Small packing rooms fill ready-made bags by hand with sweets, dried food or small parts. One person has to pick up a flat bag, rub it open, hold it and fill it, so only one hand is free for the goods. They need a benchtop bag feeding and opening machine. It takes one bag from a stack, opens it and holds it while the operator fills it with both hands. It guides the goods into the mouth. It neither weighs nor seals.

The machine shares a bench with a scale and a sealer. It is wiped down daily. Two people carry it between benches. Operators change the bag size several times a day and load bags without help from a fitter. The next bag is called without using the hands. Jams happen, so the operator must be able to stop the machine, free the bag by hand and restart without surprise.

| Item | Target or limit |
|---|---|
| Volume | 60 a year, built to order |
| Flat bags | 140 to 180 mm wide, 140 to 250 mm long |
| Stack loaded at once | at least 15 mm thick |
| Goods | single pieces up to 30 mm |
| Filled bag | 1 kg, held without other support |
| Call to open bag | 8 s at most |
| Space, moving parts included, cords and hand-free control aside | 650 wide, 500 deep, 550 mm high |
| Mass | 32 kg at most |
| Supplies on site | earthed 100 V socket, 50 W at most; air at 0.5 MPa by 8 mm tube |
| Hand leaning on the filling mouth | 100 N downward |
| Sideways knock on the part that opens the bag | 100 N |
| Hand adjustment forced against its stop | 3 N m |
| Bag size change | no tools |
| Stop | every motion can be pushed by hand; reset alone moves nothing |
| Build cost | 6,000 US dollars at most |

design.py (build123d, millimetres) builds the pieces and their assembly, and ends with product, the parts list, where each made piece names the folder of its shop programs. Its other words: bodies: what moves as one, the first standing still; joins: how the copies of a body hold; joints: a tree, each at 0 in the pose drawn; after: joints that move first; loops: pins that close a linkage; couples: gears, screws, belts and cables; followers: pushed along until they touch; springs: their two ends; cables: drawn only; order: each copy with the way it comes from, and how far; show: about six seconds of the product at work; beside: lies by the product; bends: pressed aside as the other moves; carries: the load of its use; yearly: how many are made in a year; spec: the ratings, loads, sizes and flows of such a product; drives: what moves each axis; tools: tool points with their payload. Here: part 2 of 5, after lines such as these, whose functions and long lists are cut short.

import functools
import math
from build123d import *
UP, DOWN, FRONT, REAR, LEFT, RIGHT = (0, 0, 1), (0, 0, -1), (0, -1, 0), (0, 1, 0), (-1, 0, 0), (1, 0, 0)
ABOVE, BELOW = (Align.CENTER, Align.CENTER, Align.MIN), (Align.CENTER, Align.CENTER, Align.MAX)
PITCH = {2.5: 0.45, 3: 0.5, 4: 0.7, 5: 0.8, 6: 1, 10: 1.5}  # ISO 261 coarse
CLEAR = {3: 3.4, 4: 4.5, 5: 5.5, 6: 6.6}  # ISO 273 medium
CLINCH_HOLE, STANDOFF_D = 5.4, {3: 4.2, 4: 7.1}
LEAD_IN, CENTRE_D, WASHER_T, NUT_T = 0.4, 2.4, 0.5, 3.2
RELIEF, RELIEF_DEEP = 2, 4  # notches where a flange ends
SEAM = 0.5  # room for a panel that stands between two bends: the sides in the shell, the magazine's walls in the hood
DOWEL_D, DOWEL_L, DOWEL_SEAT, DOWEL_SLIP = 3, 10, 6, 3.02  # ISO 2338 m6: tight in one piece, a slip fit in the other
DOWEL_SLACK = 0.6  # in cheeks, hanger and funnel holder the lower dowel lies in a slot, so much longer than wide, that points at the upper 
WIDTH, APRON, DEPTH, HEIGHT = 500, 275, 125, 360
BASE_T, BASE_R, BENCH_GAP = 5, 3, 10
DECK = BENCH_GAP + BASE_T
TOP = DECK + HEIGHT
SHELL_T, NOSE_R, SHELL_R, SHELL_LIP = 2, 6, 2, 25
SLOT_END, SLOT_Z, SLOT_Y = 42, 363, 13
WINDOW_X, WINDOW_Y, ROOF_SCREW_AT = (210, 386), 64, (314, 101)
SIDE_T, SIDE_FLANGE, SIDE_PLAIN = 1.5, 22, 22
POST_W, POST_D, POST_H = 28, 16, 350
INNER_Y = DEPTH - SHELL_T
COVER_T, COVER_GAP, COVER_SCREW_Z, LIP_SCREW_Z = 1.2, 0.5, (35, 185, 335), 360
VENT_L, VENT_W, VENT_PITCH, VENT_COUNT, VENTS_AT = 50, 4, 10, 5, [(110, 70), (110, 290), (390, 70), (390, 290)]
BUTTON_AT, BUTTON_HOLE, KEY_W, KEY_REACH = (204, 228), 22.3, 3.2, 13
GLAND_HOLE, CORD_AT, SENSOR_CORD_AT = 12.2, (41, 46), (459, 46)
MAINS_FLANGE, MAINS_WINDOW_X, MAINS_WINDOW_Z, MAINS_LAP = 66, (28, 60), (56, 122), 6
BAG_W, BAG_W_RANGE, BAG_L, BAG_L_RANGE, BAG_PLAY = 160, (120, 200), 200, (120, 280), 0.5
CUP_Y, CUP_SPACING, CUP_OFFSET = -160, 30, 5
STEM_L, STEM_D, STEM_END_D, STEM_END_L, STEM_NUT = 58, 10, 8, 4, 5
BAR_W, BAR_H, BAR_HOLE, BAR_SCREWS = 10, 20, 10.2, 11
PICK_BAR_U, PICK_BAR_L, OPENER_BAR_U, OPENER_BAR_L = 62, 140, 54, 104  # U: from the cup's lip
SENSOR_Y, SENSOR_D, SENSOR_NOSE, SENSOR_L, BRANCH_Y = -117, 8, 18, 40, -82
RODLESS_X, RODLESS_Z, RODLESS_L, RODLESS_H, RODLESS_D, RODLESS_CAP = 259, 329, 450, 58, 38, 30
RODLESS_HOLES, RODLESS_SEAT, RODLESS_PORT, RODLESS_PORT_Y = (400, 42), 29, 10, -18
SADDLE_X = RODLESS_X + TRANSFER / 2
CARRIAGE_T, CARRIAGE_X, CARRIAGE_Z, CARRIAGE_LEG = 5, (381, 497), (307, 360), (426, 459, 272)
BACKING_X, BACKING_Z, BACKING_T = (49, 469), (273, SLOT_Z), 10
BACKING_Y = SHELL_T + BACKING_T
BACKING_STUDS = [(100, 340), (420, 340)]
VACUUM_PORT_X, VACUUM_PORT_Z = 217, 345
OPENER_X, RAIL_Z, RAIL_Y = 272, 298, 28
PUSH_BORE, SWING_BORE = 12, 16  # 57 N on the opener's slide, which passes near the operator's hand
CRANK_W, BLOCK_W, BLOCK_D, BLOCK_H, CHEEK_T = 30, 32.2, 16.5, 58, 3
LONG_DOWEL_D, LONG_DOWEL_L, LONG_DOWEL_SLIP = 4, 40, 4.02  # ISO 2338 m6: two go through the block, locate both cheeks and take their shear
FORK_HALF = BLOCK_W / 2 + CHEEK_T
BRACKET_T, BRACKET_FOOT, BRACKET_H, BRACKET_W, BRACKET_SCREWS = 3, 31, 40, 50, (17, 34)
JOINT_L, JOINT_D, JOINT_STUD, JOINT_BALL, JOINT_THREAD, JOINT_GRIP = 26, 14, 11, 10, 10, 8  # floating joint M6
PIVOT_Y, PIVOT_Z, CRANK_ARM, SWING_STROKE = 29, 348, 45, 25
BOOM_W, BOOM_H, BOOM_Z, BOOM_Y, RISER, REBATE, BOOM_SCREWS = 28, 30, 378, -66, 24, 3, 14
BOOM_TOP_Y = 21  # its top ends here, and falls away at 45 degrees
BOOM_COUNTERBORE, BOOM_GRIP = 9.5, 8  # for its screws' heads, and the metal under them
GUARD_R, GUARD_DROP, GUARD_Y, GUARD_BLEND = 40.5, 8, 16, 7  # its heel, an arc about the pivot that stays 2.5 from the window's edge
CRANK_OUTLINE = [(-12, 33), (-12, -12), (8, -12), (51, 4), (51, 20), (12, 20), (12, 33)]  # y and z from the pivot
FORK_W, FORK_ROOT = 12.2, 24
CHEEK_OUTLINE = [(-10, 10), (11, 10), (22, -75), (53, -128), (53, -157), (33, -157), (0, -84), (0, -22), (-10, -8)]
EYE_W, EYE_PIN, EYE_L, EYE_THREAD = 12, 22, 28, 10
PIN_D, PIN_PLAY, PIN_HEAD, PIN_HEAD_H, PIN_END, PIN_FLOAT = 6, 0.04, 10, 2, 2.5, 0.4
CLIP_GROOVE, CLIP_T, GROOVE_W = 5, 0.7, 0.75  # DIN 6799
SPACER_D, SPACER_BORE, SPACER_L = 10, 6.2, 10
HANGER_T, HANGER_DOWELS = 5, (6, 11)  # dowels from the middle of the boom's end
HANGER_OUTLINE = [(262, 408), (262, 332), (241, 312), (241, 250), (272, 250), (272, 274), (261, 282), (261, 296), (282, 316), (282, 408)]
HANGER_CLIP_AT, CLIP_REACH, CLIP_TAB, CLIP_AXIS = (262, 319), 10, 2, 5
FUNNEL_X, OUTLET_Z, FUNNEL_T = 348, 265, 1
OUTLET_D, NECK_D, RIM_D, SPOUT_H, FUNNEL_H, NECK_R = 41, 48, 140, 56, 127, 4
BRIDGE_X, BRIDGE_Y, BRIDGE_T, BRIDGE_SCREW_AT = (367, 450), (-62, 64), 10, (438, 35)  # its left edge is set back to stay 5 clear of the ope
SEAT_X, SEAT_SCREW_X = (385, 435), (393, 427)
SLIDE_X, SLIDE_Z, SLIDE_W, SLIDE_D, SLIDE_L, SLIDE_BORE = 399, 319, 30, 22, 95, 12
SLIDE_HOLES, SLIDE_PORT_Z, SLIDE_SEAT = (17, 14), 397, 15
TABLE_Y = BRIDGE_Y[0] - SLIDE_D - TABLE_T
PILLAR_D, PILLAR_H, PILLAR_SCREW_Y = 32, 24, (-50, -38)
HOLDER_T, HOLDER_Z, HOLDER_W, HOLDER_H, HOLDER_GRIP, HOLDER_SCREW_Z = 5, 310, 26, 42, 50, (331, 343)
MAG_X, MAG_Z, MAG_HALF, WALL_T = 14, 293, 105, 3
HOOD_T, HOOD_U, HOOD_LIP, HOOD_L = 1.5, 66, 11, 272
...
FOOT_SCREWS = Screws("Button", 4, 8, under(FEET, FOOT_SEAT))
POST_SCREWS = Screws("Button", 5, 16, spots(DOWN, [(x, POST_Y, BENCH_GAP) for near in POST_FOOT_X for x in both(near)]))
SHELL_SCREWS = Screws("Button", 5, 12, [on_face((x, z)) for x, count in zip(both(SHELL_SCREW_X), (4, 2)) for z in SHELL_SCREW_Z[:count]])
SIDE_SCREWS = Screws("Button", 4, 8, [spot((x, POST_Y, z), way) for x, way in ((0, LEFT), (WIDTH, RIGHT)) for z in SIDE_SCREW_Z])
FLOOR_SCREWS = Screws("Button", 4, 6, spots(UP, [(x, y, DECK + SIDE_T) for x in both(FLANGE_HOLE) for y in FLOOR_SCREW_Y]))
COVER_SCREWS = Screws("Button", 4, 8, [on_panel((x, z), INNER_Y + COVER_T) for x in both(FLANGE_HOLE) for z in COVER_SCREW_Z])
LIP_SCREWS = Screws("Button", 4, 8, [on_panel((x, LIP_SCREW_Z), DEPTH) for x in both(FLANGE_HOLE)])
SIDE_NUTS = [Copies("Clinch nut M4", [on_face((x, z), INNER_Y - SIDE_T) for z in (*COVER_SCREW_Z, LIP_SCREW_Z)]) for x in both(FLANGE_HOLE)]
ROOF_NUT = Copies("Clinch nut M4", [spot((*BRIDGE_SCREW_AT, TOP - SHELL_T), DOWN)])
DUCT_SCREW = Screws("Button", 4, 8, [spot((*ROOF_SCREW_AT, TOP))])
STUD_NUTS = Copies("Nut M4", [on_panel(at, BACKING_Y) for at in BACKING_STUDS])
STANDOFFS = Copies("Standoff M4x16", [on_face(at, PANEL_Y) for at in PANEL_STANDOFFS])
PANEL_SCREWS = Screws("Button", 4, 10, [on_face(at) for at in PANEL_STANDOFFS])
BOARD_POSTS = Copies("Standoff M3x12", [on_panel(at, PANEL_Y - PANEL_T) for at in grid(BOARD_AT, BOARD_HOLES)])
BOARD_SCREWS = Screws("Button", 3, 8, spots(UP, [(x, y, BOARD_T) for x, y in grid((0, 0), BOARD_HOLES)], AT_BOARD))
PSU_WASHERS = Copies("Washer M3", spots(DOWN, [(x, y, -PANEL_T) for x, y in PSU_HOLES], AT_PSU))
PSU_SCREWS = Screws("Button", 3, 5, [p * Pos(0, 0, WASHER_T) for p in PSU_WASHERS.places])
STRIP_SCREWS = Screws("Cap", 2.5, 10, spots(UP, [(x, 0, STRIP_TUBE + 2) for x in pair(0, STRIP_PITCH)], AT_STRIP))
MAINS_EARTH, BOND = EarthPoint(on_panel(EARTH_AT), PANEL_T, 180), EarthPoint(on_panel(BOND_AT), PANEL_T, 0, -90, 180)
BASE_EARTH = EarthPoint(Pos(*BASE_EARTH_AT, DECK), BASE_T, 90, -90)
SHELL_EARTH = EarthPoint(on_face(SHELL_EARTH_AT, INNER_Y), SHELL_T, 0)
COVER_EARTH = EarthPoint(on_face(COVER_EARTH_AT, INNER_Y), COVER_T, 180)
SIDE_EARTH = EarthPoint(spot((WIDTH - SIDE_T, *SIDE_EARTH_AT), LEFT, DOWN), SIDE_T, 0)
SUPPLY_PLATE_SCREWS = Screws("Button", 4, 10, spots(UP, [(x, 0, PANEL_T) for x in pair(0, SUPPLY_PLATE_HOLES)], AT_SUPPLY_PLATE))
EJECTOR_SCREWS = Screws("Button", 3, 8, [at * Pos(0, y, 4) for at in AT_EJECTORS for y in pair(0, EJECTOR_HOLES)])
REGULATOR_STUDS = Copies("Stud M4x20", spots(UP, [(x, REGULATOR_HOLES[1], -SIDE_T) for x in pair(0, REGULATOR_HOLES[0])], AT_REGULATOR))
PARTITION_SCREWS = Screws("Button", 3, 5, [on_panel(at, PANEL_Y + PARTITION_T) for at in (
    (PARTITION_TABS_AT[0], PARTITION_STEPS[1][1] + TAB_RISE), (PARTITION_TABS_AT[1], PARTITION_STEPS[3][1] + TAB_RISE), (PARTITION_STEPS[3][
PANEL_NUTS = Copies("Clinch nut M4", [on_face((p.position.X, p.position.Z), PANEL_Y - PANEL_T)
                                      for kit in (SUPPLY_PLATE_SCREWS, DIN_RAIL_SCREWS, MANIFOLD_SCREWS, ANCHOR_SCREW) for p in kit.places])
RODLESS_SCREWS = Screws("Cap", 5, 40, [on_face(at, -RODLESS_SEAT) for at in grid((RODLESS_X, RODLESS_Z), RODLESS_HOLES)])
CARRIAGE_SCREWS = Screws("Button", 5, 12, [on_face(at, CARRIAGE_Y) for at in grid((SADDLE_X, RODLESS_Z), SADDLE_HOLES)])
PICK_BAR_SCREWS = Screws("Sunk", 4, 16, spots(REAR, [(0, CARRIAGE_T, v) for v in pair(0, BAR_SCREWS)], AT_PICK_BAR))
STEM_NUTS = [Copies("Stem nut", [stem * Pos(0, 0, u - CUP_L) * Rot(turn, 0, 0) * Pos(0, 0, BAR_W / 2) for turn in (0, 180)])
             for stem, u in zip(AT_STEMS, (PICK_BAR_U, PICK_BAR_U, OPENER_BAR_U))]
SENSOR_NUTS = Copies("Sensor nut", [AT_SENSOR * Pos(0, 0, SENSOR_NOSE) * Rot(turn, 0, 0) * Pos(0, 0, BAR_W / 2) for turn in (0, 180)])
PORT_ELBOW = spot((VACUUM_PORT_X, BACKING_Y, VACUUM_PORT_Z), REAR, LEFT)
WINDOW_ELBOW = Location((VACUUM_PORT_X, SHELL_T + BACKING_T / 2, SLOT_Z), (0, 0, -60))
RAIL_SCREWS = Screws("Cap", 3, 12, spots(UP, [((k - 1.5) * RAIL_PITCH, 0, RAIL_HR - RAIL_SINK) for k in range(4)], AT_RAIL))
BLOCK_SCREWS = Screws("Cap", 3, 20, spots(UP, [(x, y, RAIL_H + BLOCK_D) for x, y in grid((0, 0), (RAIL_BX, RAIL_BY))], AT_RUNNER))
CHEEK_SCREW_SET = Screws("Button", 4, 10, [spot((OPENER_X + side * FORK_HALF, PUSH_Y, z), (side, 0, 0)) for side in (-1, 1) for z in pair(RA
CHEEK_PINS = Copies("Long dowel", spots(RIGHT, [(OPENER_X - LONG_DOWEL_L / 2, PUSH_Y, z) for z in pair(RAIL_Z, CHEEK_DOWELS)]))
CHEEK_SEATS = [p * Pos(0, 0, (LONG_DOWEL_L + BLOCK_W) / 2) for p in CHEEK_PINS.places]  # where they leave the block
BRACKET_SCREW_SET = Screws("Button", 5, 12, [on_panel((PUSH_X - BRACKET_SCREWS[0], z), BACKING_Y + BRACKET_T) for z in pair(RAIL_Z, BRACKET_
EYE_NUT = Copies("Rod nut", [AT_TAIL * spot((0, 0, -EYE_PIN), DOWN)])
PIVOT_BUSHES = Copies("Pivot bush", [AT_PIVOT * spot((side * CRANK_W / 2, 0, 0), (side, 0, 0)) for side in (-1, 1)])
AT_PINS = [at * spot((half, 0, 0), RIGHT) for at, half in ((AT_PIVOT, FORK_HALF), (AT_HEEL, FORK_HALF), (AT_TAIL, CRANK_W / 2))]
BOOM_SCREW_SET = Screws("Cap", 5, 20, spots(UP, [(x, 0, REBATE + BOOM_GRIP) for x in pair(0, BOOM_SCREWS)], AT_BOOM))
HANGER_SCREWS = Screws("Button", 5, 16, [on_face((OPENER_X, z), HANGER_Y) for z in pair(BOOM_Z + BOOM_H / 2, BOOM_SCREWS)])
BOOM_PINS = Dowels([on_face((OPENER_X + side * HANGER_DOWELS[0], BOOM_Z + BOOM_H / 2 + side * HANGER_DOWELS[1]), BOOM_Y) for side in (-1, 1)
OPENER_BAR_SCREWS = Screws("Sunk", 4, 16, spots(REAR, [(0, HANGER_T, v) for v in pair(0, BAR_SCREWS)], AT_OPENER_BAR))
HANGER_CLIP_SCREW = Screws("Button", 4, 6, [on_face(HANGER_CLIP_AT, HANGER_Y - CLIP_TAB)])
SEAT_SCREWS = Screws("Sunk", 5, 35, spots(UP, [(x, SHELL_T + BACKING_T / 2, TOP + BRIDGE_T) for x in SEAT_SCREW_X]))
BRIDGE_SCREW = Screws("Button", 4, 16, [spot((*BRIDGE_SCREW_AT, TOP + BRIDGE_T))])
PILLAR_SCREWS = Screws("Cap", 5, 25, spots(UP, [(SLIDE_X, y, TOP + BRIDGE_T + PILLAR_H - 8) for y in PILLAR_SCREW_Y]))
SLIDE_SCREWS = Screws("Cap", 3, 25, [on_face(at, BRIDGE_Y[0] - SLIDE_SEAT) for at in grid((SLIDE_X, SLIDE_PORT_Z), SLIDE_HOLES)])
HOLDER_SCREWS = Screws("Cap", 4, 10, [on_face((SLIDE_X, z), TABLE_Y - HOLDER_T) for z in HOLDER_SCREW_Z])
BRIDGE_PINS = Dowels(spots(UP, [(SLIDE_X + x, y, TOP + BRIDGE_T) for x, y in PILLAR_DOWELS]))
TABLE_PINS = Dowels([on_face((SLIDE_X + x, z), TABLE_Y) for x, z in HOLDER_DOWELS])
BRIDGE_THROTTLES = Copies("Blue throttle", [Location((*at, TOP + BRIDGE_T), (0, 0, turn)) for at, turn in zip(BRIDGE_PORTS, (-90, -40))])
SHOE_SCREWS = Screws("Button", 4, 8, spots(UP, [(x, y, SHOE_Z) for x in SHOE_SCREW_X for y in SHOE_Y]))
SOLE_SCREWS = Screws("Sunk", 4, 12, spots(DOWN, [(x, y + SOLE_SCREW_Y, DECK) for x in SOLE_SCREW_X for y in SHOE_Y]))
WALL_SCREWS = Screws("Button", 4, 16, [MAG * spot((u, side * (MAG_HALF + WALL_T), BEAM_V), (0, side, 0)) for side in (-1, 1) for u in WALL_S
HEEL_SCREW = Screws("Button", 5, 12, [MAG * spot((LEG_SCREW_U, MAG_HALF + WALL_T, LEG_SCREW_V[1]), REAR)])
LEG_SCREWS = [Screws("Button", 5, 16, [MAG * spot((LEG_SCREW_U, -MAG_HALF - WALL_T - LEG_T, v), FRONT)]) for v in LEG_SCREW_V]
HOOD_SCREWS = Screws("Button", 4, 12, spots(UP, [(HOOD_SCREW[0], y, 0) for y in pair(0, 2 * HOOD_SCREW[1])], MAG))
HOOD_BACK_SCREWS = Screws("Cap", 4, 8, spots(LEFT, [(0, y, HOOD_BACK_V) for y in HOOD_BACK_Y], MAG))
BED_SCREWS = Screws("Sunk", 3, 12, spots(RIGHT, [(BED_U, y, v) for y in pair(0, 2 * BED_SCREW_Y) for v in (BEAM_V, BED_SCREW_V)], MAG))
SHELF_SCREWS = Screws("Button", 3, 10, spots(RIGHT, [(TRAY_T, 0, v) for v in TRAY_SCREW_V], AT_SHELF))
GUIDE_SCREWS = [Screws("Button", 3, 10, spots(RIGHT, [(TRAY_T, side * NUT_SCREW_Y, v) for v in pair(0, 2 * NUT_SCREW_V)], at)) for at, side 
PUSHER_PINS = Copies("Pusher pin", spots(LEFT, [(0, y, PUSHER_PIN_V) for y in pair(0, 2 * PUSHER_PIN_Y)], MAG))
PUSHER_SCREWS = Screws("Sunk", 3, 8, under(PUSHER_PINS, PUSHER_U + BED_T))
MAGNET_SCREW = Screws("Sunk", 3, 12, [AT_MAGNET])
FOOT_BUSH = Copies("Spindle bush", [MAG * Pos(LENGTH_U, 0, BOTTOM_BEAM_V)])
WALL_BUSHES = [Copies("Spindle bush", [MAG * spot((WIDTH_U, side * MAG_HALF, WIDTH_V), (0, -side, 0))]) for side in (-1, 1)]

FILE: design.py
WIDTH_WASHERS = [Copies("Thrust washer", [bush.places[0] * Pos(0, 0, BUSH_T)]) for bush in WALL_BUSHES]
KNOB_SCREWS = [Screws("Set", 4, 6, [at * spot((JOURNAL_D / 2 - FLAT_DEEP + 6, 0, KNOB_SCREW), RIGHT)]) for at in AT_KNOBS]


# ---------------------------------------------------------------- features that many pieces share

def holes(frame, places, d, depth, start=0):
    """Plain holes under the places, in the piece that stands at frame."""
    with Locations(*[frame.inverse() * p * Pos(0, 0, -start) for p in places]):
        Cylinder(d / 2, depth, align=BELOW, mode=Mode.SUBTRACT)


def clearance(frame, screws):
    holes(frame, screws.places, CLEAR[screws.m], screws.length)


def countersunk(frame, screws):
    clearance(frame, screws)
    head = 1.12 * screws.m  # ISO 10642
    with Locations(*[frame.inverse() * p for p in screws.places]):
        Cone(0, head, head, align=BELOW, mode=Mode.SUBTRACT)


def counterbored(frame, screws, d):
    clearance(frame, screws)
    holes(frame, screws.places, d, 12, -12)


def tapped_through(frame, screws, depth=20):
    holes(frame, screws.places, screws.m, depth)


def tapped(frame, screws, grip):
    """Blind threads for screws that first pass through grip; the tap goes past the tip and the drill past the tap."""
    blind_threads(frame, screws.places, screws.m, math.ceil(screws.length - grip + 2 * PITCH[screws.m]), grip)


def blind_threads(frame, places, m, depth, start=0):
    holes(frame, places, m, depth, start)
    holes(frame, places, m - PITCH[m], depth + 3 * PITCH[m], start)


def reamed(frame, places, d, depth):
    """Blind dowel holes; the drill goes past the reamer."""
    holes(frame, places, d, depth)
    holes(frame, places, round(d - 0.2, 1), depth + 2)


def dowel_slot(frame, places, d):
    """The slot of a pair's first dowel, on the joint's face."""
    first, second = [frame.inverse() * p for p in places]
    with BuildSketch(Plane(first.position, x_dir=second.position - first.position, z_dir=way_of(first))) as slot:
        SlotOverall(d + DOWEL_SLACK, d)
    return slot.sketch


def lead_in(frame, places, d):
    with Locations(*[frame.inverse() * p for p in places]):
        Cone(d / 2, d / 2 + LEAD_IN, LEAD_IN, align=BELOW, mode=Mode.SUBTRACT)


def centre_hole(z, way):
    """For the lathe's tailstock, 60 degrees."""
    with Locations(spot((0, 0, z), way)):
        Cone(0, CENTRE_D / 2, CENTRE_D / 2 / math.tan(math.radians(30)), align=BELOW, mode=Mode.SUBTRACT)


def outline(points, radius=0):
    with BuildSketch() as shape:
        with BuildLine():
            Polyline(*points, close=True)
        make_face()
        if radius:
            fillet(shape.vertices(), radius)
    return shape.sketch


def plate(x, y, radius=0):
    return outline([(x[0], y[0]), (x[1], y[0]), (x[1], y[1]), (x[0], y[1])], radius)


def folded(points, t, radii=()):
    """The section of a bent sheet, which lies to the right of the points on one skin; the inner radius is t unless outer radii are given."""
    with BuildSketch() as section:
        with BuildLine():
            Polyline(*points)
            offset(amount=t, side=Side.RIGHT, kind=Kind.INTERSECTION)
        make_face()
        for before, corner, after, radius in zip(points, points[1:], points[2:], radii or [2 * t] * len(points)):
            turns_left = (Vector(corner) - Vector(before)).cross(Vector(after) - Vector(corner)).Z > 0
            fillet(section.vertices().sort_by_distance(corner)[1], radius if turns_left else radius - t)
            fillet(section.vertices().sort_by_distance(corner)[0], radius - t if turns_left else radius)
    return section.sketch


def along_x(sketch, x0, x1, mode=Mode.ADD):
    extrude(Plane.YZ.offset(x0) * sketch, amount=x1 - x0, dir=RIGHT, mode=mode)


def along_y(sketch, y0, y1, mode=Mode.ADD):
    extrude(Plane.XZ.offset(-y0) * sketch, amount=y1 - y0, dir=REAR, mode=mode)


def along_z(sketch, z0, z1, mode=Mode.ADD):
    extrude(Plane.XY.offset(z0) * sketch, amount=z1 - z0, dir=UP, mode=mode)


def block(x, y, z, mode=Mode.ADD):
    with Locations((sum(x) / 2, sum(y) / 2, sum(z) / 2)):
        Box(abs(x[1] - x[0]), abs(y[1] - y[0]), abs(z[1] - z[0]), mode=mode)


def turned(points, mode=Mode.ADD):
    revolve(Plane.XZ * outline(points), axis=Axis.Z, mode=mode)


def hexagon(flats, z0, z1, mode=Mode.ADD):
    with BuildSketch() as shape:
        RegularPolygon(flats / 2, 6, major_radius=False)
    along_z(shape.sketch, z0, z1, mode)


def peg(point, way, d, length, mode=Mode.ADD):
    """A cylinder that starts at point and runs along way."""
    with Locations(spot(point, way)):
        Cylinder(d / 2, length, align=ABOVE, mode=mode)


def moved(points, dx, dy):
    return [(x - dx, y - dy) for x, y in points]


# ---------------------------------------------------------------- base and cabinet

def make_base_plate():
    with BuildPart() as base:
        along_z(plate((0, WIDTH), (-APRON, DEPTH), BASE_R), -BASE_T, 0)
        for screws in (FOOT_SCREWS, FLOOR_SCREWS, SHOE_SCREWS):
            tapped_through(AT_DECK, screws)
        clearance(AT_DECK, POST_SCREWS)
        holes(AT_DECK, BASE_EARTH.hole, 4, BASE_T)
    return base.part


def make_corner_post():
    with BuildPart() as post:
        block((0, POST_W), pair(0, POST_D), (0, POST_H))
        tapped(AT_POSTS[0], POST_SCREWS, BASE_T)
        tapped_through(AT_POSTS[0], SHELL_SCREWS)
        tapped(AT_POSTS[0], SIDE_SCREWS, SIDE_T)
    return post.part


def make_shell():
    with BuildPart() as shell:
        along_x(folded([(0, 0), (0, HEIGHT), (DEPTH, HEIGHT), (DEPTH, HEIGHT - SHELL_LIP)], SHELL_T, [NOSE_R + SHELL_T, SHELL_R + SHELL_T]), 0, WIDTH)
        block(both(SLOT_END), (0, SLOT_Y), (SLOT_Z - DECK, HEIGHT), Mode.SUBTRACT)
        block(WINDOW_X, (0, WINDOW_Y), (SLOT_Z - DECK, HEIGHT), Mode.SUBTRACT)
        for screws in (SHELL_SCREWS, PANEL_SCREWS, RODLESS_SCREWS, LIP_SCREWS, DUCT_SCREW):
            clearance(AT_DECK, screws)
        holes(AT_DECK, [on_face(at) for at in BACKING_STUDS] + SHELL_EARTH.hole, 4, SHELL_T)
        holes(AT_DECK, ROOF_NUT.places, CLINCH_HOLE, SHELL_T)
        holes(AT_DECK, [AT_GAUGE, *AT_GLANDS[:2]], GLAND_HOLE, SHELL_T)
        holes(AT_DECK, [AT_GROMMET], GROMMET_HOLE, SHELL_T)
        holes(AT_DECK, [AT_BUTTON], BUTTON_HOLE, SHELL_T)
        block(pair(BUTTON_AT[0], KEY_W), (0, SHELL_T), (BUTTON_AT[1] - DECK, BUTTON_AT[1] - DECK + KEY_REACH), Mode.SUBTRACT)
    return shell.part


def side_blank():
    t, high, rear, deep = SIDE_T, HEIGHT - SHELL_T, INNER_Y - RELIEF_DEEP, RELIEF_DEEP
    with BuildPart() as side:
        with BuildSketch() as web:
            add(plate((SHELL_T + SEAM, SIDE_PLAIN - RELIEF), (0, high - SEAM)))
            fillet(web.vertices().group_by(Axis.X)[0].sort_by(Axis.Y)[-1], NOSE_R + 0.5)
            add(plate((SIDE_PLAIN - RELIEF, rear), (deep, high - deep)))
        along_x(web.sketch, 0, t)
        along_y(folded([(SIDE_FLANGE, 0), (0, 0), (0, deep)], t), SIDE_PLAIN, rear)
        along_y(folded([(0, high - deep), (0, high), (SIDE_FLANGE, high)], t), SIDE_PLAIN, rear)
        along_z(folded([(0, rear), (0, INNER_Y), (SIDE_FLANGE, INNER_Y)], t), deep, high - deep)
        clearance(AT_DECK, SIDE_SCREWS)
        clearance(AT_DECK, FLOOR_SCREWS)
        holes(AT_DECK, SIDE_NUTS[0].places, CLINCH_HOLE, t)
    return side.part


def make_left_side():
    """Its rear flange is wider where it carries the mains switch and the fuse."""
    blank = side_blank()
    with BuildPart() as side:
        add(blank)
        block((SIDE_FLANGE, MAINS_FLANGE), (INNER_Y - SIDE_T, INNER_Y), (MAINS_WINDOW_Z[0] - MAINS_LAP - DECK, MAINS_WINDOW_Z[1] + MAINS_LAP - DECK))
        holes(AT_DECK, [AT_FUSE], FUSE_THREAD + 0.2, SIDE_T)
        with Locations(AT_DECK.inverse() * AT_MAINS):
            Box(MAINS_CUT_L, MAINS_CUT_W, SIDE_T, align=BELOW, mode=Mode.SUBTRACT)
    return side.part


def make_right_side():
    blank = side_blank()
    with BuildPart() as side:
        mirror(blank, about=Plane.YZ)
        for place, d in ((AT_STOP, BUTTON_HOLE), (AT_AIR_GROMMET, GROMMET_HOLE), (AT_GLANDS[2], GLAND_HOLE)):
            holes(AT_RIGHT_SIDE, [place], d, SIDE_T)
        holes(AT_RIGHT_SIDE, SIDE_EARTH.hole + under(REGULATOR_STUDS, 0), 4, SIDE_T)
    return side.part


def make_rear_cover():
    with BuildPart() as cover:
        with BuildSketch() as sheet:
            add(plate((0, WIDTH), (COVER_GAP, HEIGHT - SHELL_LIP - COVER_GAP), 2))
            add(plate(MAINS_WINDOW_X, [z - DECK for z in MAINS_WINDOW_Z], 2), mode=Mode.SUBTRACT)
            with Locations(*[(x, z - DECK) for x, z in VENTS_AT]):
                with GridLocations(0, VENT_PITCH, 1, VENT_COUNT):
                    SlotOverall(VENT_L, VENT_W, mode=Mode.SUBTRACT)
        along_y(sheet.sketch, 0, COVER_T)
        clearance(AT_COVER, COVER_SCREWS)
        holes(AT_COVER, COVER_EARTH.hole, 4, COVER_T)
    return cover.part


def make_mounting_panel():
    with BuildPart() as panel:
        along_y(outline(PANEL_OUTLINE, 3), -PANEL_T, 0)
        holes(AT_PANEL, under(STANDOFFS, 0), STANDOFF_D[4], PANEL_T)
        holes(AT_PANEL, under(BOARD_POSTS, 0), STANDOFF_D[3], PANEL_T)
        holes(AT_PANEL, MAINS_EARTH.hole + BOND.hole, 4, PANEL_T)
        holes(AT_PANEL, PANEL_NUTS.places, CLINCH_HOLE, PANEL_T)
        holes(AT_PANEL, under(PSU_WASHERS, 0), HEAD_ROOM, PANEL_T)
        for screws in (STRIP_SCREWS, EJECTOR_SCREWS, PARTITION_SCREWS):
            tapped_through(AT_PANEL, screws, screws.length)
    return panel.part


def make_partition():
    """It shuts mains and controls off from the mechanism, and from what falls or reaches in through the roof's window."""
    t, (front, rear), (wide, high) = PARTITION_T, [y - PANEL_Y for y in PARTITION_Y], PARTITION_TAB
    upper, lower, wall = PARTITION_STEPS[1][1] - t, PARTITION_STEPS[3][1] - t, PARTITION_STEPS[3][0] - t
    with BuildPart() as partition:
        along_y(folded(PARTITION_STEPS, t), front, rear)
        for x, z in zip(PARTITION_TABS_AT, (upper, lower)):
            along_x(folded([(front, z), (0, z), (0, z + high)], t), *pair(x, wide))
        along_z(folded([(wall + high, 0), (wall, 0), (wall, front)], t), *pair(PARTITION_TABS_AT[2], wide))
        clearance(AT_PARTITION, PARTITION_SCREWS)
        holes(AT_PARTITION, AT_PASSES, PASS_HOLE, t)
    return partition.part


def make_supply_plate():
    """The supply is screwed to it from behind, and comes out with it after two screws."""
    with BuildPart() as carrier:
        along_z(plate(pair(0, SUPPLY_PLATE[0]), pair(0, SUPPLY_PLATE[1]), 3), 0, PANEL_T)
        clearance(AT_SUPPLY_PLATE, PSU_SCREWS)
        clearance(AT_SUPPLY_PLATE, SUPPLY_PLATE_SCREWS)
    return carrier.part


def make_board():
    with BuildPart() as board:
        along_z(plate(pair(0, BOARD_SIZE[0]), pair(0, BOARD_SIZE[1])), 0, BOARD_T)
        holes(AT_BOARD, BOARD_SCREWS.places, 3.2, BOARD_T)
    return board.part


def make_backing_plate():
    with BuildPart() as backing:
        block((0, BACKING_X[1] - BACKING_X[0]), (0, BACKING_T), (0, BACKING_Z[1] - BACKING_Z[0]))
        tapped_through(AT_BACKING, RODLESS_SCREWS, RODLESS_SEAT + BACKING_Y)
        tapped_through(AT_BACKING, RAIL_SCREWS)
        tapped_through(AT_BACKING, BRACKET_SCREW_SET)
        holes(AT_BACKING, STUD_NUTS.places, CLEAR[4], BACKING_T)
        tapped(AT_BACKING, SEAT_SCREWS, TOP + BRIDGE_T - SLOT_Z)
        # the opener's vacuum comes in at the rear and leaves at the top
        blind_threads(AT_BACKING, [WINDOW_ELBOW, PORT_ELBOW], PORT, PORT_THREAD)
        holes(AT_BACKING, [WINDOW_ELBOW], PASSAGE, SLOT_Z - VACUUM_PORT_Z)
    return backing.part


# ---------------------------------------------------------------- travelling head

def make_carriage_plate():
    (x0, x1), (z0, z1), (left, right, low) = CARRIAGE_X, CARRIAGE_Z, CARRIAGE_LEG
    corners = [(x0, z0), (left, z0), (left, low), (right, low), (right, z0), (x1, z0), (x1, z1), (x0, z1)]
    with BuildPart() as carriage:
        along_y(outline(moved(corners, SADDLE_X, RODLESS_Z), 8), -CARRIAGE_T, 0)
        clearance(AT_CARRIAGE, CARRIAGE_SCREWS)
        countersunk(AT_CARRIAGE, PICK_BAR_SCREWS)
    return carriage.part


def make_pick_bar():
    with BuildPart() as bar:
        block(pair(0, BAR_W), (-PICK_BAR_L, 0), pair(0, BAR_H))
        holes(AT_PICK_BAR, [nuts.places[0] for nuts in STEM_NUTS[:2]], BAR_HOLE, BAR_W)
        holes(AT_PICK_BAR, SENSOR_NUTS.places[:1], SENSOR_D + 0.2, BAR_W)
        holes(AT_PICK_BAR, [AT_BRANCH], PORT, BAR_W)
        tapped(AT_PICK_BAR, PICK_BAR_SCREWS, CARRIAGE_T)
    return bar.part

def make_cup_stem():
    """M10 x 1 outside for two lock nuts, an M5 port in each end."""
    end, r, bore, cone = STEM_END_D / 2, STEM_D / 2, (PORT - PITCH[PORT]) / 2, (STEM_D - STEM_END_D) / 2
    half = [(bore, PORT_L + 2), (PORT / 2, PORT_L + 2), (PORT / 2, 0), (end - LEAD_IN, 0), (end, LEAD_IN), (end, STEM_END_L - cone), (r, STEM_END_L)]
    with BuildPart() as stem:
        turned(half + [(x, STEM_L - z) for x, z in reversed(half)])
    return stem.part


# ---------------------------------------------------------------- opener

def make_cylinder_bracket():
    with BuildPart() as bracket:
        along_z(folded([(0, BRACKET_H), (0, 0), (-BRACKET_FOOT, 0)], BRACKET_T), *pair(0, BRACKET_W))
        holes(AT_BRACKET, [AT_PUSH], CYL_NOSE + SHEET_PLAY, BRACKET_T, -BRACKET_T)  # the cylinder is set in line with the rail
        clearance(AT_BRACKET, BRACKET_SCREW_SET)
    return bracket.part


def make_opener_block():
    with BuildPart() as body:
        block(pair(0, BLOCK_W), (0, BLOCK_D), pair(0, BLOCK_H))
        clearance(AT_BLOCK, BLOCK_SCREWS)
        tapped(AT_BLOCK, CHEEK_SCREW_SET, CHEEK_T)
        holes(AT_BLOCK, CHEEK_PINS.places, LONG_DOWEL_D, LONG_DOWEL_L, -LONG_DOWEL_L)
        blind_threads(AT_BLOCK, [AT_JOINT], CYL_ROD, JOINT_STUD, CHEEK_T)
    return body.part


def make_cheek():
    with BuildPart() as cheek:
        along_x(outline(CHEEK_OUTLINE, 7), 0, CHEEK_T)
        holes(AT_CHEEKS[1], AT_PINS[:2], PIN_D, CHEEK_T)
        holes(AT_CHEEKS[1], CHEEK_SEATS[1:], LONG_DOWEL_SLIP, CHEEK_T, -CHEEK_T)
        extrude(dowel_slot(AT_CHEEKS[1], CHEEK_SEATS, LONG_DOWEL_SLIP), amount=CHEEK_T, dir=RIGHT, mode=Mode.SUBTRACT)
        clearance(AT_CHEEKS[1], CHEEK_SCREW_SET)
        holes(AT_CHEEKS[0], [AT_JOINT], CLEAR[CYL_ROD], CHEEK_T)
    return cheek.part


def make_crank():
    with BuildPart() as crank:
        with BuildSketch() as side:
            add(outline(CRANK_OUTLINE))
            fillet(side.vertices().filter_by(lambda v: v.Y < CRANK_OUTLINE[0][1] - 1), 7)
        along_x(side.sketch, *pair(0, CRANK_W))
        with BuildSketch() as fork:
            with Locations((0, FORK_ROOT + CRANK_ARM / 2)):
                SlotOverall(CRANK_ARM, FORK_W, rotation=90)
        along_z(fork.sketch, -RISER, RISER, Mode.SUBTRACT)
        holes(AT_PIVOT, PIVOT_BUSHES.places, PIVOT_BUSH[1], CRANK_W)
        lead_in(AT_PIVOT, PIVOT_BUSHES.places, PIVOT_BUSH[1])
        holes(AT_PIVOT, AT_PINS[2:], PIN_D, CRANK_W)
        lead_in(AT_PIVOT, AT_PINS[2:], PIN_D)
        tapped(AT_PIVOT, BOOM_SCREW_SET, BOOM_GRIP)
    return crank.part


def boom_side():
    """The heel fills the roof's window behind the arm at every angle, and the slope above it lifts a finger away over the roof."""
    front, top, root = BOOM_Y - PIVOT_Y, BOOM_TOP_Y - PIVOT_Y, -RISER / 2
    with BuildSketch() as side:
        with Locations((0, PIVOT_Z - BOOM_Z)):
            Circle(GUARD_R)
        add(outline([(root, 0), (root, -GUARD_DROP), (GUARD_R, -GUARD_DROP), (GUARD_R, BOOM_H), (root, BOOM_H)]), mode=Mode.INTERSECT)
        add(outline([(front, 0), (top + BOOM_H, 0), (top, BOOM_H), (front, BOOM_H)]))
        add(outline([(0, 0), (GUARD_Y, -GUARD_DROP), (root, -GUARD_DROP), (root, 0)]), mode=Mode.SUBTRACT)
        fillet(side.vertices().sort_by_distance((GUARD_Y, GUARD_DROP))[0], GUARD_BLEND)
    return side.sketch


def make_boom():
    with BuildPart() as boom:
        along_x(boom_side(), *pair(0, BOOM_W))
        block(pair(0, BOOM_W), (-RISER / 2, GUARD_Y), (-GUARD_DROP, REBATE), Mode.SUBTRACT)  # its front shoulder squares it on the crank
        clearance(AT_BOOM, BOOM_SCREW_SET)
        holes(AT_BOOM, BOOM_SCREW_SET.places, BOOM_COUNTERBORE, BOOM_H, -BOOM_H)
        tapped(AT_BOOM, HANGER_SCREWS, HANGER_T)
        reamed(AT_BOOM, BOOM_PINS.tight, DOWEL_D, DOWEL_SEAT + 1)
    return boom.part


def make_hanger():
    with BuildPart() as hanger:
        along_y(outline(moved(HANGER_OUTLINE, OPENER_X, BOOM_Z), 5), -HANGER_T, 0)
        clearance(AT_HANGER, HANGER_SCREWS)
        holes(AT_HANGER, BOOM_PINS.slip[1:], DOWEL_SLIP, HANGER_T)
        extrude(dowel_slot(AT_HANGER, BOOM_PINS.tight, DOWEL_SLIP), amount=HANGER_T, dir=FRONT, mode=Mode.SUBTRACT)
        countersunk(AT_HANGER, OPENER_BAR_SCREWS)
        tapped_through(AT_HANGER, HANGER_CLIP_SCREW)
    return hanger.part


def make_opener_bar():
    with BuildPart() as bar:
        block(pair(0, BAR_W), (-OPENER_BAR_L, 0), pair(0, BAR_H))
        holes(AT_OPENER_BAR, STEM_NUTS[2].places[:1], BAR_HOLE, BAR_W)
        tapped(AT_OPENER_BAR, OPENER_BAR_SCREWS, HANGER_T)
    return bar.part


def make_rod_eye():
    with BuildPart() as eye:
        block(pair(0, EYE_W), pair(0, EYE_W), (-EYE_PIN, EYE_L - EYE_PIN))
        fillet(eye.edges().filter_by(Axis.X).group_by(Axis.Z)[-1], 4)
        mouth = spot((EYE_W / 2, 0, 0), RIGHT)
        holes(Location(), [mouth], PIN_D, EYE_W)
        lead_in(Location(), [mouth], PIN_D)
        blind_threads(AT_TAIL, EYE_NUT.places, CYL_ROD, EYE_THREAD + 2)
    return eye.part


def pin(grip):
    """A headed pin with a groove for a DIN 6799 clip."""
    r, groove = (PIN_D - PIN_PLAY) / 2, -grip - PIN_FLOAT
    end = groove - GROOVE_W - PIN_END
    with BuildPart() as body:
        turned([(0, PIN_HEAD_H), (PIN_HEAD / 2, PIN_HEAD_H), (PIN_HEAD / 2, 0), (r, 0), (r, end + LEAD_IN), (r - LEAD_IN, end), (0, end)])
        turned([(CLIP_GROOVE / 2, groove), (PIN_D, groove), (PIN_D, groove - GROOVE_W), (CLIP_GROOVE / 2, groove - GROOVE_W)], Mode.SUBTRACT)
        centre_hole(end, DOWN)
    return body.part


def make_pivot_pin():
    return pin(2 * FORK_HALF)


def make_tail_pin():
    return pin(CRANK_W)


def make_eye_spacer():
    with BuildPart() as spacer:
        Cylinder(SPACER_D / 2, SPACER_L, align=ABOVE)
        Hole(SPACER_BORE / 2)
    return spacer.part


# ---------------------------------------------------------------- funnel

def make_bridge_seat():
    with BuildPart() as seat:
        block((0, SEAT_X[1] - SEAT_X[0]), (0, BACKING_T), (0, TOP - SLOT_Z))
        clearance(AT_SEAT, SEAT_SCREWS)
    return seat.part


def make_bridge():
    with BuildPart() as bridge:
        along_z(plate((0, BRIDGE_X[1] - BRIDGE_X[0]), BRIDGE_Y, 5), 0, BRIDGE_T)
        countersunk(AT_BRIDGE, SEAT_SCREWS)
        clearance(AT_BRIDGE, BRIDGE_SCREW)
        tapped_through(AT_BRIDGE, PILLAR_SCREWS, PILLAR_H + BRIDGE_T)
        holes(AT_BRIDGE, BRIDGE_THROTTLES.places, PORT, BRIDGE_T)
        holes(AT_BRIDGE, BRIDGE_PINS.tight, DOWEL_D, BRIDGE_T)
    return bridge.part


def make_pillar():
    with BuildPart() as pillar:
        block(pair(0, SLIDE_W), (0, PILLAR_D), (0, PILLAR_H))
        counterbored(AT_PILLAR, PILLAR_SCREWS, 9.5)
        tapped(AT_PILLAR, SLIDE_SCREWS, SLIDE_SEAT)
        reamed(AT_PILLAR, BRIDGE_PINS.slip, DOWEL_SLIP, DOWEL_L - DOWEL_SEAT + 1)
    return pillar.part


def make_funnel():
    with BuildPart() as funnel:
        with BuildSketch(Plane.XZ):
            with BuildLine():
                FilletPolyline((OUTLET_D / 2, 0), (NECK_D / 2, SPOUT_H), (RIM_D / 2, FUNNEL_H), radius=NECK_R)
                offset(amount=FUNNEL_T, side=Side.LEFT)
            make_face()
        revolve(axis=Axis.Z)
    return funnel.part


def make_funnel_holder():
    t, spout = HOLDER_T, Vector(FUNNEL_X - SLIDE_X, CUP_Y - TABLE_Y)
    radius = (OUTLET_D + (NECK_D - OUTLET_D) * (HOLDER_Z + t - OUTLET_Z) / SPOUT_H) / 2
    back = -spout.normalized()
    horns = [spout + back * 9 + back.rotate(Axis.Z, turn) * HOLDER_GRIP / 2 for turn in (90, -90)]
    root = -4 * t
    with BuildPart() as holder:
        along_x(folded([(0, HOLDER_H), (0, 0), (root, 0)], t), *pair(0, HOLDER_W))
        with BuildSketch() as arm:
            add(outline([(-HOLDER_W / 2, root), *[(p.X, p.Y) for p in horns], (HOLDER_W / 2, root)]))
            with Locations(spout):
                Circle(radius, mode=Mode.SUBTRACT)
        along_z(arm.sketch, 0, t)
        clearance(AT_HOLDER, HOLDER_SCREWS)
        holes(AT_HOLDER, TABLE_PINS.slip[1:], DOWEL_SLIP, t)
        extrude(dowel_slot(AT_HOLDER, TABLE_PINS.tight, DOWEL_SLIP), amount=t, dir=FRONT, mode=Mode.SUBTRACT)
    return holder.part


# ---------------------------------------------------------------- magazine

def make_shoe():
    with BuildPart() as shoe:
        along_z(plate((0, SHOE_X[1] - SHOE_X[0]), pair(0, SHOE_D), 2), 0, SHOE_T)
        clearance(AT_SHOES[0], SHOE_SCREWS)
        countersunk(AT_SHOES[0], SOLE_SCREWS)
    return shoe.part


def make_leg():
    corners = [(0, LEG_TOP), (LEG_HEEL, sole(LEG_HEEL)), (BED_U, sole(BED_U)), (BED_U, LEG_TOP)]
    with BuildPart() as leg:
        along_y(outline(moved(corners, 0, LEG_TOP), 1), -LEG_T, 0)
        for screws in LEG_SCREWS:
            clearance(AT_LEG, screws)
    return leg.part


def make_wall():
    t, front = HOOD_T, HOOD_U - SEAM
    corners = [(t, -t), (t, sole(t)), (BED_U, sole(BED_U)), (BED_U, WALL_STEP[1]), (front, WALL_STEP[0]), (front, -t)]
    with BuildPart() as wall:
        along_y(outline(corners, 2), -WALL_T, 0)
        clearance(AT_WALLS[0], WALL_SCREWS)
        for screws in LEG_SCREWS:
            clearance(AT_WALLS[0], screws)
        holes(AT_WALLS[0], WALL_BUSHES[0].places, SPINDLE_BUSH[1], WALL_T)
    return wall.part


def make_hood():
    t = HOOD_T
    with BuildPart() as hood:
        along_y(folded([(0, -HOOD_L), (0, 0), (HOOD_U + t, 0), (HOOD_U + t, -HOOD_LIP)], t), *pair(0, 2 * (MAG_HALF + WALL_T)))
        clearance(MAG, HOOD_SCREWS)
        clearance(MAG, HOOD_BACK_SCREWS)
        holes(MAG, [MAG * Pos(LENGTH_U, 0, 0)], JOURNAL_D + 1, t)
        holes(MAG, PUSHER_PINS.places, CLEAR[PIN_D], t)
    return hood.part


def make_top_beam():
    low = -HOOD_T - TOP_BEAM_H
    with BuildPart() as beam:
        block((HOOD_T, BEAM_U), pair(0, 2 * MAG_HALF), (low, -HOOD_T))
        chamfer(beam.edges().filter_by(Axis.Y).group_by(Axis.Z)[-1].sort_by(Axis.X)[0], HOOD_T)  # clears the hood's bend
        journal = [MAG * spot((LENGTH_U, 0, low), DOWN)]
        rods = spots(DOWN, [(LENGTH_U, y, low) for y in pair(0, 2 * ROD_Y)], MAG)
        holes(MAG, journal, JOURNAL_D, TOP_BEAM_H)
        lead_in(MAG, journal, JOURNAL_D)
        holes(MAG, rods, ROD_HOLE, ROD_SEAT)
        lead_in(MAG, rods, ROD_HOLE)
        holes(MAG, PUSHER_PINS.places, SLEEVE_D, BEAM_U)
        tapped(MAG, WALL_SCREWS, WALL_T)
        tapped(MAG, HOOD_SCREWS, HOOD_T)
        tapped(MAG, BED_SCREWS, BED_T)
        holes(MAG, [AT_MAGNET], MAGNET_POCKET, MAGNET_H + MAGNET_GAP, -MAGNET_GAP)
        tapped(MAG, MAGNET_SCREW, MAGNET_H)
    return beam.part


def make_bottom_beam():
    corners = [(HOOD_T, BOTTOM_BEAM_V), (HOOD_T, sole(HOOD_T)), (BEAM_U, sole(BEAM_U)), (BEAM_U, BOTTOM_BEAM_V)]
    with BuildPart() as beam:
        along_y(outline(moved(corners, 0, BOTTOM_BEAM_V)), -MAG_HALF, MAG_HALF)
        rods = spots(UP, [(LENGTH_U, y, 0) for y in pair(0, 2 * ROD_Y)], AT_BOTTOM_BEAM)
        holes(AT_BOTTOM_BEAM, FOOT_BUSH.places, SPINDLE_BUSH[1], LOWER_JOURNAL + 2)
        lead_in(AT_BOTTOM_BEAM, FOOT_BUSH.places, SPINDLE_BUSH[1])
        holes(AT_BOTTOM_BEAM, rods, ROD_HOLE, ROD_SEAT)
        lead_in(AT_BOTTOM_BEAM, rods, ROD_HOLE)
        tapped(AT_BOTTOM_BEAM, HEEL_SCREW, WALL_T)
        tapped(AT_BOTTOM_BEAM, LEG_SCREWS[1], WALL_T + LEG_T)
        tapped(AT_BOTTOM_BEAM, HOOD_BACK_SCREWS, HOOD_T)
        tapped(AT_BOTTOM_BEAM, BED_SCREWS, BED_T)
        tapped(AT_BOTTOM_BEAM, SOLE_SCREWS, SHOE_T)
    return beam.part


def make_bed():
    narrow, wide = [(w + BAG_PLAY) / 2 for w in BAG_W_RANGE]
    high, low = [MOUTH_V - length + SHELF_DROP for length in BAG_L_RANGE]
    with BuildPart() as bed:
        with BuildSketch() as sheet:
            add(plate(pair(0, 2 * MAG_HALF - SHEET_PLAY), BED_V))
            add(plate(pair(0, PUSHER_W + 2), (PUSHER_V[0] - 1, 0)), mode=Mode.SUBTRACT)
            for y in pair(0, PUSHER_W - RAMP_W):
                add(plate(pair(y, RAMP_W + 2), (RAMP_SLOT_V, 0)), mode=Mode.SUBTRACT)
            # the ends of these slots stop the shelf and the side guides
            add(plate(pair(0, TONGUE_W + SHEET_PLAY), (low - SLIDE_PLAY, high + CARRIER_H)), mode=Mode.SUBTRACT)
            for ends in ((narrow - NUT_L, wide), (-wide, NUT_L - narrow)):
                add(plate(ends, pair(WIDTH_V, NUT_H + SLIDE_PLAY)), mode=Mode.SUBTRACT)
        along_x(sheet.sketch, 0, BED_T)
        countersunk(AT_BED, BED_SCREWS)
    return bed.part


def make_pusher():
    """Pressed right back, it stays on the magnet while a stack of up to 18 goes in; a thumb on a pin's head frees it.

    If it is left forward, the stack runs onto the two legs, which rise out of the bed's slots, and wedges it back.
    """
    with BuildPart() as pusher:
        with BuildSketch() as face:
            add(plate(pair(0, PUSHER_W), PUSHER_V))
            fillet(face.vertices().group_by(Axis.Y)[-1], 4)
        along_x(face.sketch, 0, BED_T)
        leg = folded([(BED_T, PUSHER_V[0]), (BED_T, RAMP_V), (BED_T - RAMP_DEEP, RAMP_V - RAMP_DEEP)], BED_T)
        for y in pair(0, PUSHER_W - RAMP_W):
            along_y(leg, *pair(y, RAMP_W))
        countersunk(AT_PUSHER, PUSHER_SCREWS)
    return pusher.part


def make_pusher_bush():
    """It guides its pin through the whole beam; the spring lies round its nose and stands on its step."""
    bore, nose, r, step = PIN_D / 2, SLEEVE_NOSE / 2, (SLEEVE_D + SLEEVE_PRESS) / 2, BEAM_U - SPRING_POCKET - HOOD_T
    with BuildPart() as bush:
        turned([(bore, 0), (r, 0), (r, step - LEAD_IN), (r - LEAD_IN, step), (nose, step), (nose, SLEEVE_L - LEAD_IN), (nose - LEAD_IN, SLEEVE_L), (bore, SLEEVE_L)])
    return bush.part


def make_pusher_pin():
    r = (PIN_D - PUSHER_PLAY) / 2
    with BuildPart() as body:
        turned([(0, PIN_HEAD_H), (PIN_HEAD / 2, PIN_HEAD_H), (PIN_HEAD / 2, 0), (r, 0), (r, LEAD_IN - PUSHER_U), (r - LEAD_IN, -PUSHER_U), (0, -PUSHER_U)])
        block(pair(0, PUSHER_FLATS), pair(0, 2 * PIN_HEAD), (-PUSHER_U, PIN_HEAD_H), Mode.INTERSECT)  # spanner flats on the head
        tapped(PUSHER_PINS.places[0], PUSHER_SCREWS, BED_T)
    return body.part


def make_pusher_spring():
    with BuildPart() as spring:
        Cylinder(SPRING_D / 2, SPRING_L, align=ABOVE)
        Hole(SPRING_D / 2 - SPRING_WIRE)
    return spring.part


def make_guide_rod():
    with BuildPart() as rod:
        Cylinder(ROD_D / 2, -HOOD_T - TOP_BEAM_H - BOTTOM_BEAM_V + 2 * ROD_SEAT - END_FLOAT, align=ABOVE)
        chamfer(rod.edges().filter_by(GeomType.CIRCLE), LEAD_IN)
    return rod.part


def spindle(ends, shoulders):
    """M10 between two journals; the upper journal has a flat for the knob's set screw."""
    r, big = (JOURNAL_D - JOURNAL_PLAY) / 2, SPINDLE_D / 2
    with BuildPart() as body:
        turned([(0, ends[0]), (r - LEAD_IN, ends[0]), (r, ends[0] + LEAD_IN), (r, shoulders[0]), (big, shoulders[0]),
                (big, shoulders[1]), (r, shoulders[1]), (r, ends[1] - LEAD_IN), (r - LEAD_IN, ends[1]), (0, ends[1])])
        block((JOURNAL_D / 2 - FLAT_DEEP, big), (-big, big), (ends[1] - FLAT_L, ends[1]), Mode.SUBTRACT)
        for end, way in zip(ends, (DOWN, UP)):
            centre_hole(end, way)
    return body.part


LENGTH_ENDS = (-LOWER_JOURNAL, KNOB_GAP + KNOB_BORE - 2 - BOTTOM_BEAM_V - BUSH_T)
LENGTH_SHOULDERS = (THRUST_T, -HOOD_T - TOP_BEAM_H - END_FLOAT - THRUST_T - BOTTOM_BEAM_V - BUSH_T)
WIDTH_SHOULDERS = pair(0, 2 * (MAG_HALF - BUSH_T - THRUST_T) - END_FLOAT)
WIDTH_ENDS = (WIDTH_SHOULDERS[0] - REAR_JOURNAL, MAG_HALF + WALL_T + KNOB_GAP + KNOB_BORE - 2)


def make_length_spindle():
    return spindle(LENGTH_ENDS, LENGTH_SHOULDERS)


def make_width_spindle():
    """Right-hand thread at the knob's end, left-hand at the other."""
    return spindle(WIDTH_ENDS, WIDTH_SHOULDERS)


def make_shelf_carrier():
    back, front, tip = CARRIER_U - LENGTH_U, BEAM_U - SLIDE_PLAY - LENGTH_U, FACE_U - LENGTH_U
    with BuildPart() as carrier:
        block((back, front), pair(0, CARRIER_W), (0, CARRIER_H))
        block((front, tip), pair(0, TONGUE_W), (0, CARRIER_H))
        holes(Location(), [Pos(0, 0, CARRIER_H)], SPINDLE_D, CARRIER_H)
        holes(Location(), [Pos(0, y, CARRIER_H) for y in pair(0, 2 * ROD_Y)], ROD_D + 0.2, CARRIER_H)
        tapped(AT_CARRIER, SHELF_SCREWS, TRAY_T)
    return carrier.part


def make_guide_nut():
    with BuildPart() as nut:
        block((NUT_U - WIDTH_U, FACE_U - WIDTH_U), (0, NUT_L), pair(0, NUT_H))
        holes(Location(), [spot((0, 0, 0), FRONT)], SPINDLE_D, NUT_L)
        tapped(AT_NUTS[0], GUIDE_SCREWS[0], TRAY_T)
    return nut.part


def make_left_hand_nut():
    return make_guide_nut()


def make_shelf():
    t, out, inner = TRAY_T, HOOD_U + TRAY_T - FACE_U, TRAY_HALF - RELIEF_DEEP
    with BuildPart() as shelf:
        along_y(folded([(out, TRAY_LIP), (out, -t), (0, -t), (0, TRAY_LIP)], t), -inner, inner)
        along_x(plate(pair(0, TRAY_TAB[0]), (TRAY_LIP, TRAY_TAB[1])), 0, t)
        for corners in ([(TRAY_HALF, TRAY_LIP), (TRAY_HALF, -t), (inner, -t)], [(-inner, -t), (-TRAY_HALF, -t), (-TRAY_HALF, TRAY_LIP)]):
            along_x(folded(corners, t), RELIEF_DEEP, out - RELIEF_DEEP)
        clearance(AT_SHELF, SHELF_SCREWS)
    return shelf.part


def make_front_guide():
    """A channel: its back lies on the nut, its front holds the stack by two fingers."""
    t, out = TRAY_T, HOOD_U + TRAY_T - FACE_U
    with BuildPart() as guide:
        along_z(folded([(out, FINGER), (out, -t), (0, -t), (0, NUT_L)], t), *[v - WIDTH_V for v in GUIDE_V])
        for gap in FINGER_GAPS:
            block((out - RELIEF_DEEP, out), (-t, FINGER), [v - WIDTH_V for v in gap], Mode.SUBTRACT)
        clearance(AT_GUIDES[0], GUIDE_SCREWS[0])
    return guide.part


def make_rear_guide():
    front = make_front_guide()
    with BuildPart() as guide:
        mirror(front, about=Plane.XZ)
    return guide.part


# ---------------------------------------------------------------- bought: fasteners

def shank(m, length):
    return [(m / 2, 0.1 * m - length), (0.4 * m, -length), (0, -length)]


def make_screw(head, m, length):
    """ISO 7380 button, ISO 4762 cap, ISO 10642 countersunk or ISO 4026 set screw."""
    r = m / 2
    cap = {2.5: 4.5, 3: 5.5, 4: 7, 5: 8.5}[m] / 2
    section = {"Button": [(0, 0.55 * m), (0.4 * m, 0.55 * m), (0.72 * m, 0.38 * m), (0.95 * m, 0.08 * m), (0.95 * m, 0), (r, 0)],
               "Cap": [(0, m), (0.9 * cap, m), (cap, 0.9 * m), (cap, 0), (r, 0)],
               "Sunk": [(0, 0), (1.12 * m, 0), (r, -0.62 * m)],
               "Set": [(0, 0), (r, 0)]}[head]
    key = {"Button": 0.62, "Cap": 0.8, "Sunk": 0.62, "Set": 0.5}[head] * m
    top = section[0][1]
    with BuildPart() as screw:
        turned(section + shank(m, length))
        hexagon(key, top - 0.4 * m, top, Mode.SUBTRACT)
    return screw.part


def make_nut(m, flats, high):
    corner = flats / math.sqrt(3)
    with BuildPart() as nut:
        turned([(m / 2, 0), (flats / 2, 0), (corner, 0.08 * flats), (corner, high - 0.08 * flats), (flats / 2, high), (m / 2, high)])
        hexagon(flats, 0, high, Mode.INTERSECT)
    return nut.part


def make_washer(bore, outside, teeth=0, t=WASHER_T):
    with BuildPart() as washer:
        Cylinder(outside / 2, t, align=ABOVE)
        Hole(bore / 2)
        if teeth:
            with PolarLocations(outside / 2, teeth):
                Box(2, 0.6, 2, mode=Mode.SUBTRACT)
    return washer.part


def make_clinch_nut():
    with BuildPart() as nut:
        turned([(2, -0.9), (CLINCH_HOLE / 2, -0.9), (CLINCH_HOLE / 2, 0), (3.95, 0), (3.95, 2), (2, 2)])
    return nut.part


def make_standoff(m, length):
    with BuildPart() as standoff:
        Cylinder(STANDOFF_D[m] / 2, length, align=ABOVE)
        Hole(m / 2)
    return standoff.part


def make_stud():
    with BuildPart() as stud:
        Cylinder(2, 20, align=ABOVE)
        chamfer(stud.edges().sort_by(Axis.Z)[-1], 0.45)
    return stud.part


def make_dowel(d=DOWEL_D, length=DOWEL_L):
    with BuildPart() as dowel:
        Cylinder(d / 2, length, align=ABOVE)
        chamfer(dowel.edges().filter_by(GeomType.CIRCLE), 0.3)
    return dowel.part


def make_e_clip():
    with BuildPart() as clip:
        with BuildSketch():
            Circle(5.5)
            Circle(CLIP_GROOVE / 2, mode=Mode.SUBTRACT)
            Polygon((0, -2.1), (2, -2.1), (6, -3), (6, 3), (2, 2.1), (0, 2.1), align=None, mode=Mode.SUBTRACT)
        extrude(amount=CLIP_T)
    return clip.part


def make_bush(bore, outside, length, flange):
    low = BUSH_T - length
    with BuildPart() as bush:
        turned([(bore / 2, low), (outside / 2 - 0.3, low), (outside / 2, low + 0.5), (outside / 2, 0), (flange / 2, 0), (flange / 2, BUSH_T),
                (bore / 2 + 0.3, BUSH_T), (bore / 2, BUSH_T - 0.3)])
    return bush.part


def make_hose_clip():
    """The hose runs along y."""
    with BuildPart() as clip:
        block((-5, CLIP_REACH), (-5, 5), (0, CLIP_TAB))
        peg((CLIP_REACH, -5, CLIP_AXIS), REAR, 2 * CLIP_AXIS, 10)
        peg((CLIP_REACH, -5, CLIP_AXIS), REAR, 7, 10, Mode.SUBTRACT)
        peg((0, 0, 0), UP, CLEAR[4], CLIP_TAB, Mode.SUBTRACT)
    return clip.part


def make_barrel_tie():
    """Drawn tight round the swing cylinder's barrel and the leads of its two switches."""
    (wide, t, head_l, head_w, head_h), r, spread = BARREL_TIE, SWING_BORE / 2 + CYL_WALL, SWITCH_TURNS[1] - SWITCH_TURNS[0]
    with BuildPart() as tie:
        block((r, r + head_h), pair(0, head_l), pair(0, head_w))
        for grown, mode in ((t, Mode.ADD), (0, Mode.SUBTRACT)):
            with BuildSketch() as loop:
                Circle(r + grown)
                with PolarLocations(SWITCH_LEAD_R, 2, 180 - spread / 2, spread, endpoint=True):
                    Circle(LEAD_D / 2 + grown)
                make_hull()
            along_z(loop.sketch, *pair(0, wide), mode)
    return tie.part

def make_anchor_tie():
    r = ANCHOR_BUNDLE / 2
    with BuildPart() as tie:
        with Locations((-r - ANCHOR_T / 2, 0, -r - ANCHOR_HEAD_H / 2)):
            Box(ANCHOR_HEAD_L, ANCHOR_HEAD_W, ANCHOR_HEAD_H)
            fillet(tie.edges().filter_by(Axis.Z), ANCHOR_HEAD_L / 5)
            fillet(tie.faces().sort_by(Axis.Z)[0].edges(), ANCHOR_T / 3)
            Box(ANCHOR_T * 2, ANCHOR_W + 0.6, ANCHOR_HEAD_H, mode=Mode.SUBTRACT)  # the slot for the tail
            Box(ANCHOR_T, ANCHOR_W, ANCHOR_HEAD_H)  # the tail, cut flush
        with BuildSketch(Plane.XZ):  # the strap leaves the head sideways and comes back down into it
            Circle(r + ANCHOR_T)
            with Locations((-(r + ANCHOR_T) / 2, -(r + ANCHOR_T) / 2)):
                Rectangle(r + ANCHOR_T, r + ANCHOR_T)
            Circle(r, mode=Mode.SUBTRACT)
            with Locations((-r / 2, -r / 2)):
                Rectangle(r, r, mode=Mode.SUBTRACT)
        extrude(amount=ANCHOR_W / 2, both=True)
        if ANCHOR_HOLE:  # the screw eye below the head, its back flush with the head's side, so that the tail runs along the wall
            with BuildSketch(Plane((-r - ANCHOR_T / 2 - ANCHOR_HEAD_L / 2, 0, -r - ANCHOR_HEAD_H - ANCHOR_HOLE), (0, 1, 0), (1, 0, 0))):
                Circle(ANCHOR_HOLE)
                with Locations((0, ANCHOR_HOLE / 2 + 0.5)):
                    Rectangle(1.4 * ANCHOR_HOLE, ANCHOR_HOLE + 1)
                Circle(ANCHOR_HOLE / 2, mode=Mode.SUBTRACT)
            extrude(amount=ANCHOR_EYE_T)
    return tie.part


def make_pot_magnet():
    """Its face lies at z = 0."""
    with BuildPart() as magnet:
        Cylinder(MAGNET_D / 2, MAGNET_H, align=BELOW)
        chamfer(magnet.edges().sort_by(Axis.Z)[0], LEAD_IN)
        countersunk(AT_MAGNET, MAGNET_SCREW)
    return magnet.part


def make_duct():
    """It runs along x; the lips of its fingers keep the tubes and leads in."""
    inner = DUCT_W - 2 * DUCT_T
    with BuildPart() as duct:
        block(pair(0, DUCT_L), pair(0, DUCT_W), (0, DUCT_W))
        block(pair(0, DUCT_L), pair(0, inner), (DUCT_T, DUCT_W - DUCT_T), Mode.SUBTRACT)
        block(pair(0, DUCT_L), pair(0, DUCT_MOUTH), (DUCT_T, DUCT_W), Mode.SUBTRACT)
        with Locations((0, 0, 6)):
            with GridLocations(DUCT_L / DUCT_SLOTS, 0, DUCT_SLOTS, 1):
                Box(5, DUCT_W, DUCT_W, align=ABOVE, mode=Mode.SUBTRACT)
        peg((0, 0, 0), UP, CLEAR[4], DUCT_T, Mode.SUBTRACT)
    return duct.part


def make_knob():
    r, hub, low = KNOB_D / 2, KNOB_HUB / 2, KNOB_H - KNOB_T
    with BuildPart() as knob:
        with BuildSketch(Plane.XZ) as section:
            Polygon((0, 0), (hub, 0), (hub, low - 3), (r, low), (r, KNOB_H), (0, KNOB_H), align=None)
            fillet(section.vertices().filter_by(lambda v: v.X > 1 and v.Y > 1), 4)
        revolve(axis=Axis.Z)
        turned([(r - 9, KNOB_H), (r - 9, KNOB_H - 0.5), (r - 8, KNOB_H - 0.5), (r - 8, KNOB_H)], Mode.SUBTRACT)  # seam of the cap
        peg((0, 0, 0), UP, JOURNAL_D, KNOB_BORE, Mode.SUBTRACT)
        peg((0, 0, KNOB_SCREW), RIGHT, 4, hub, Mode.SUBTRACT)
    return knob.part
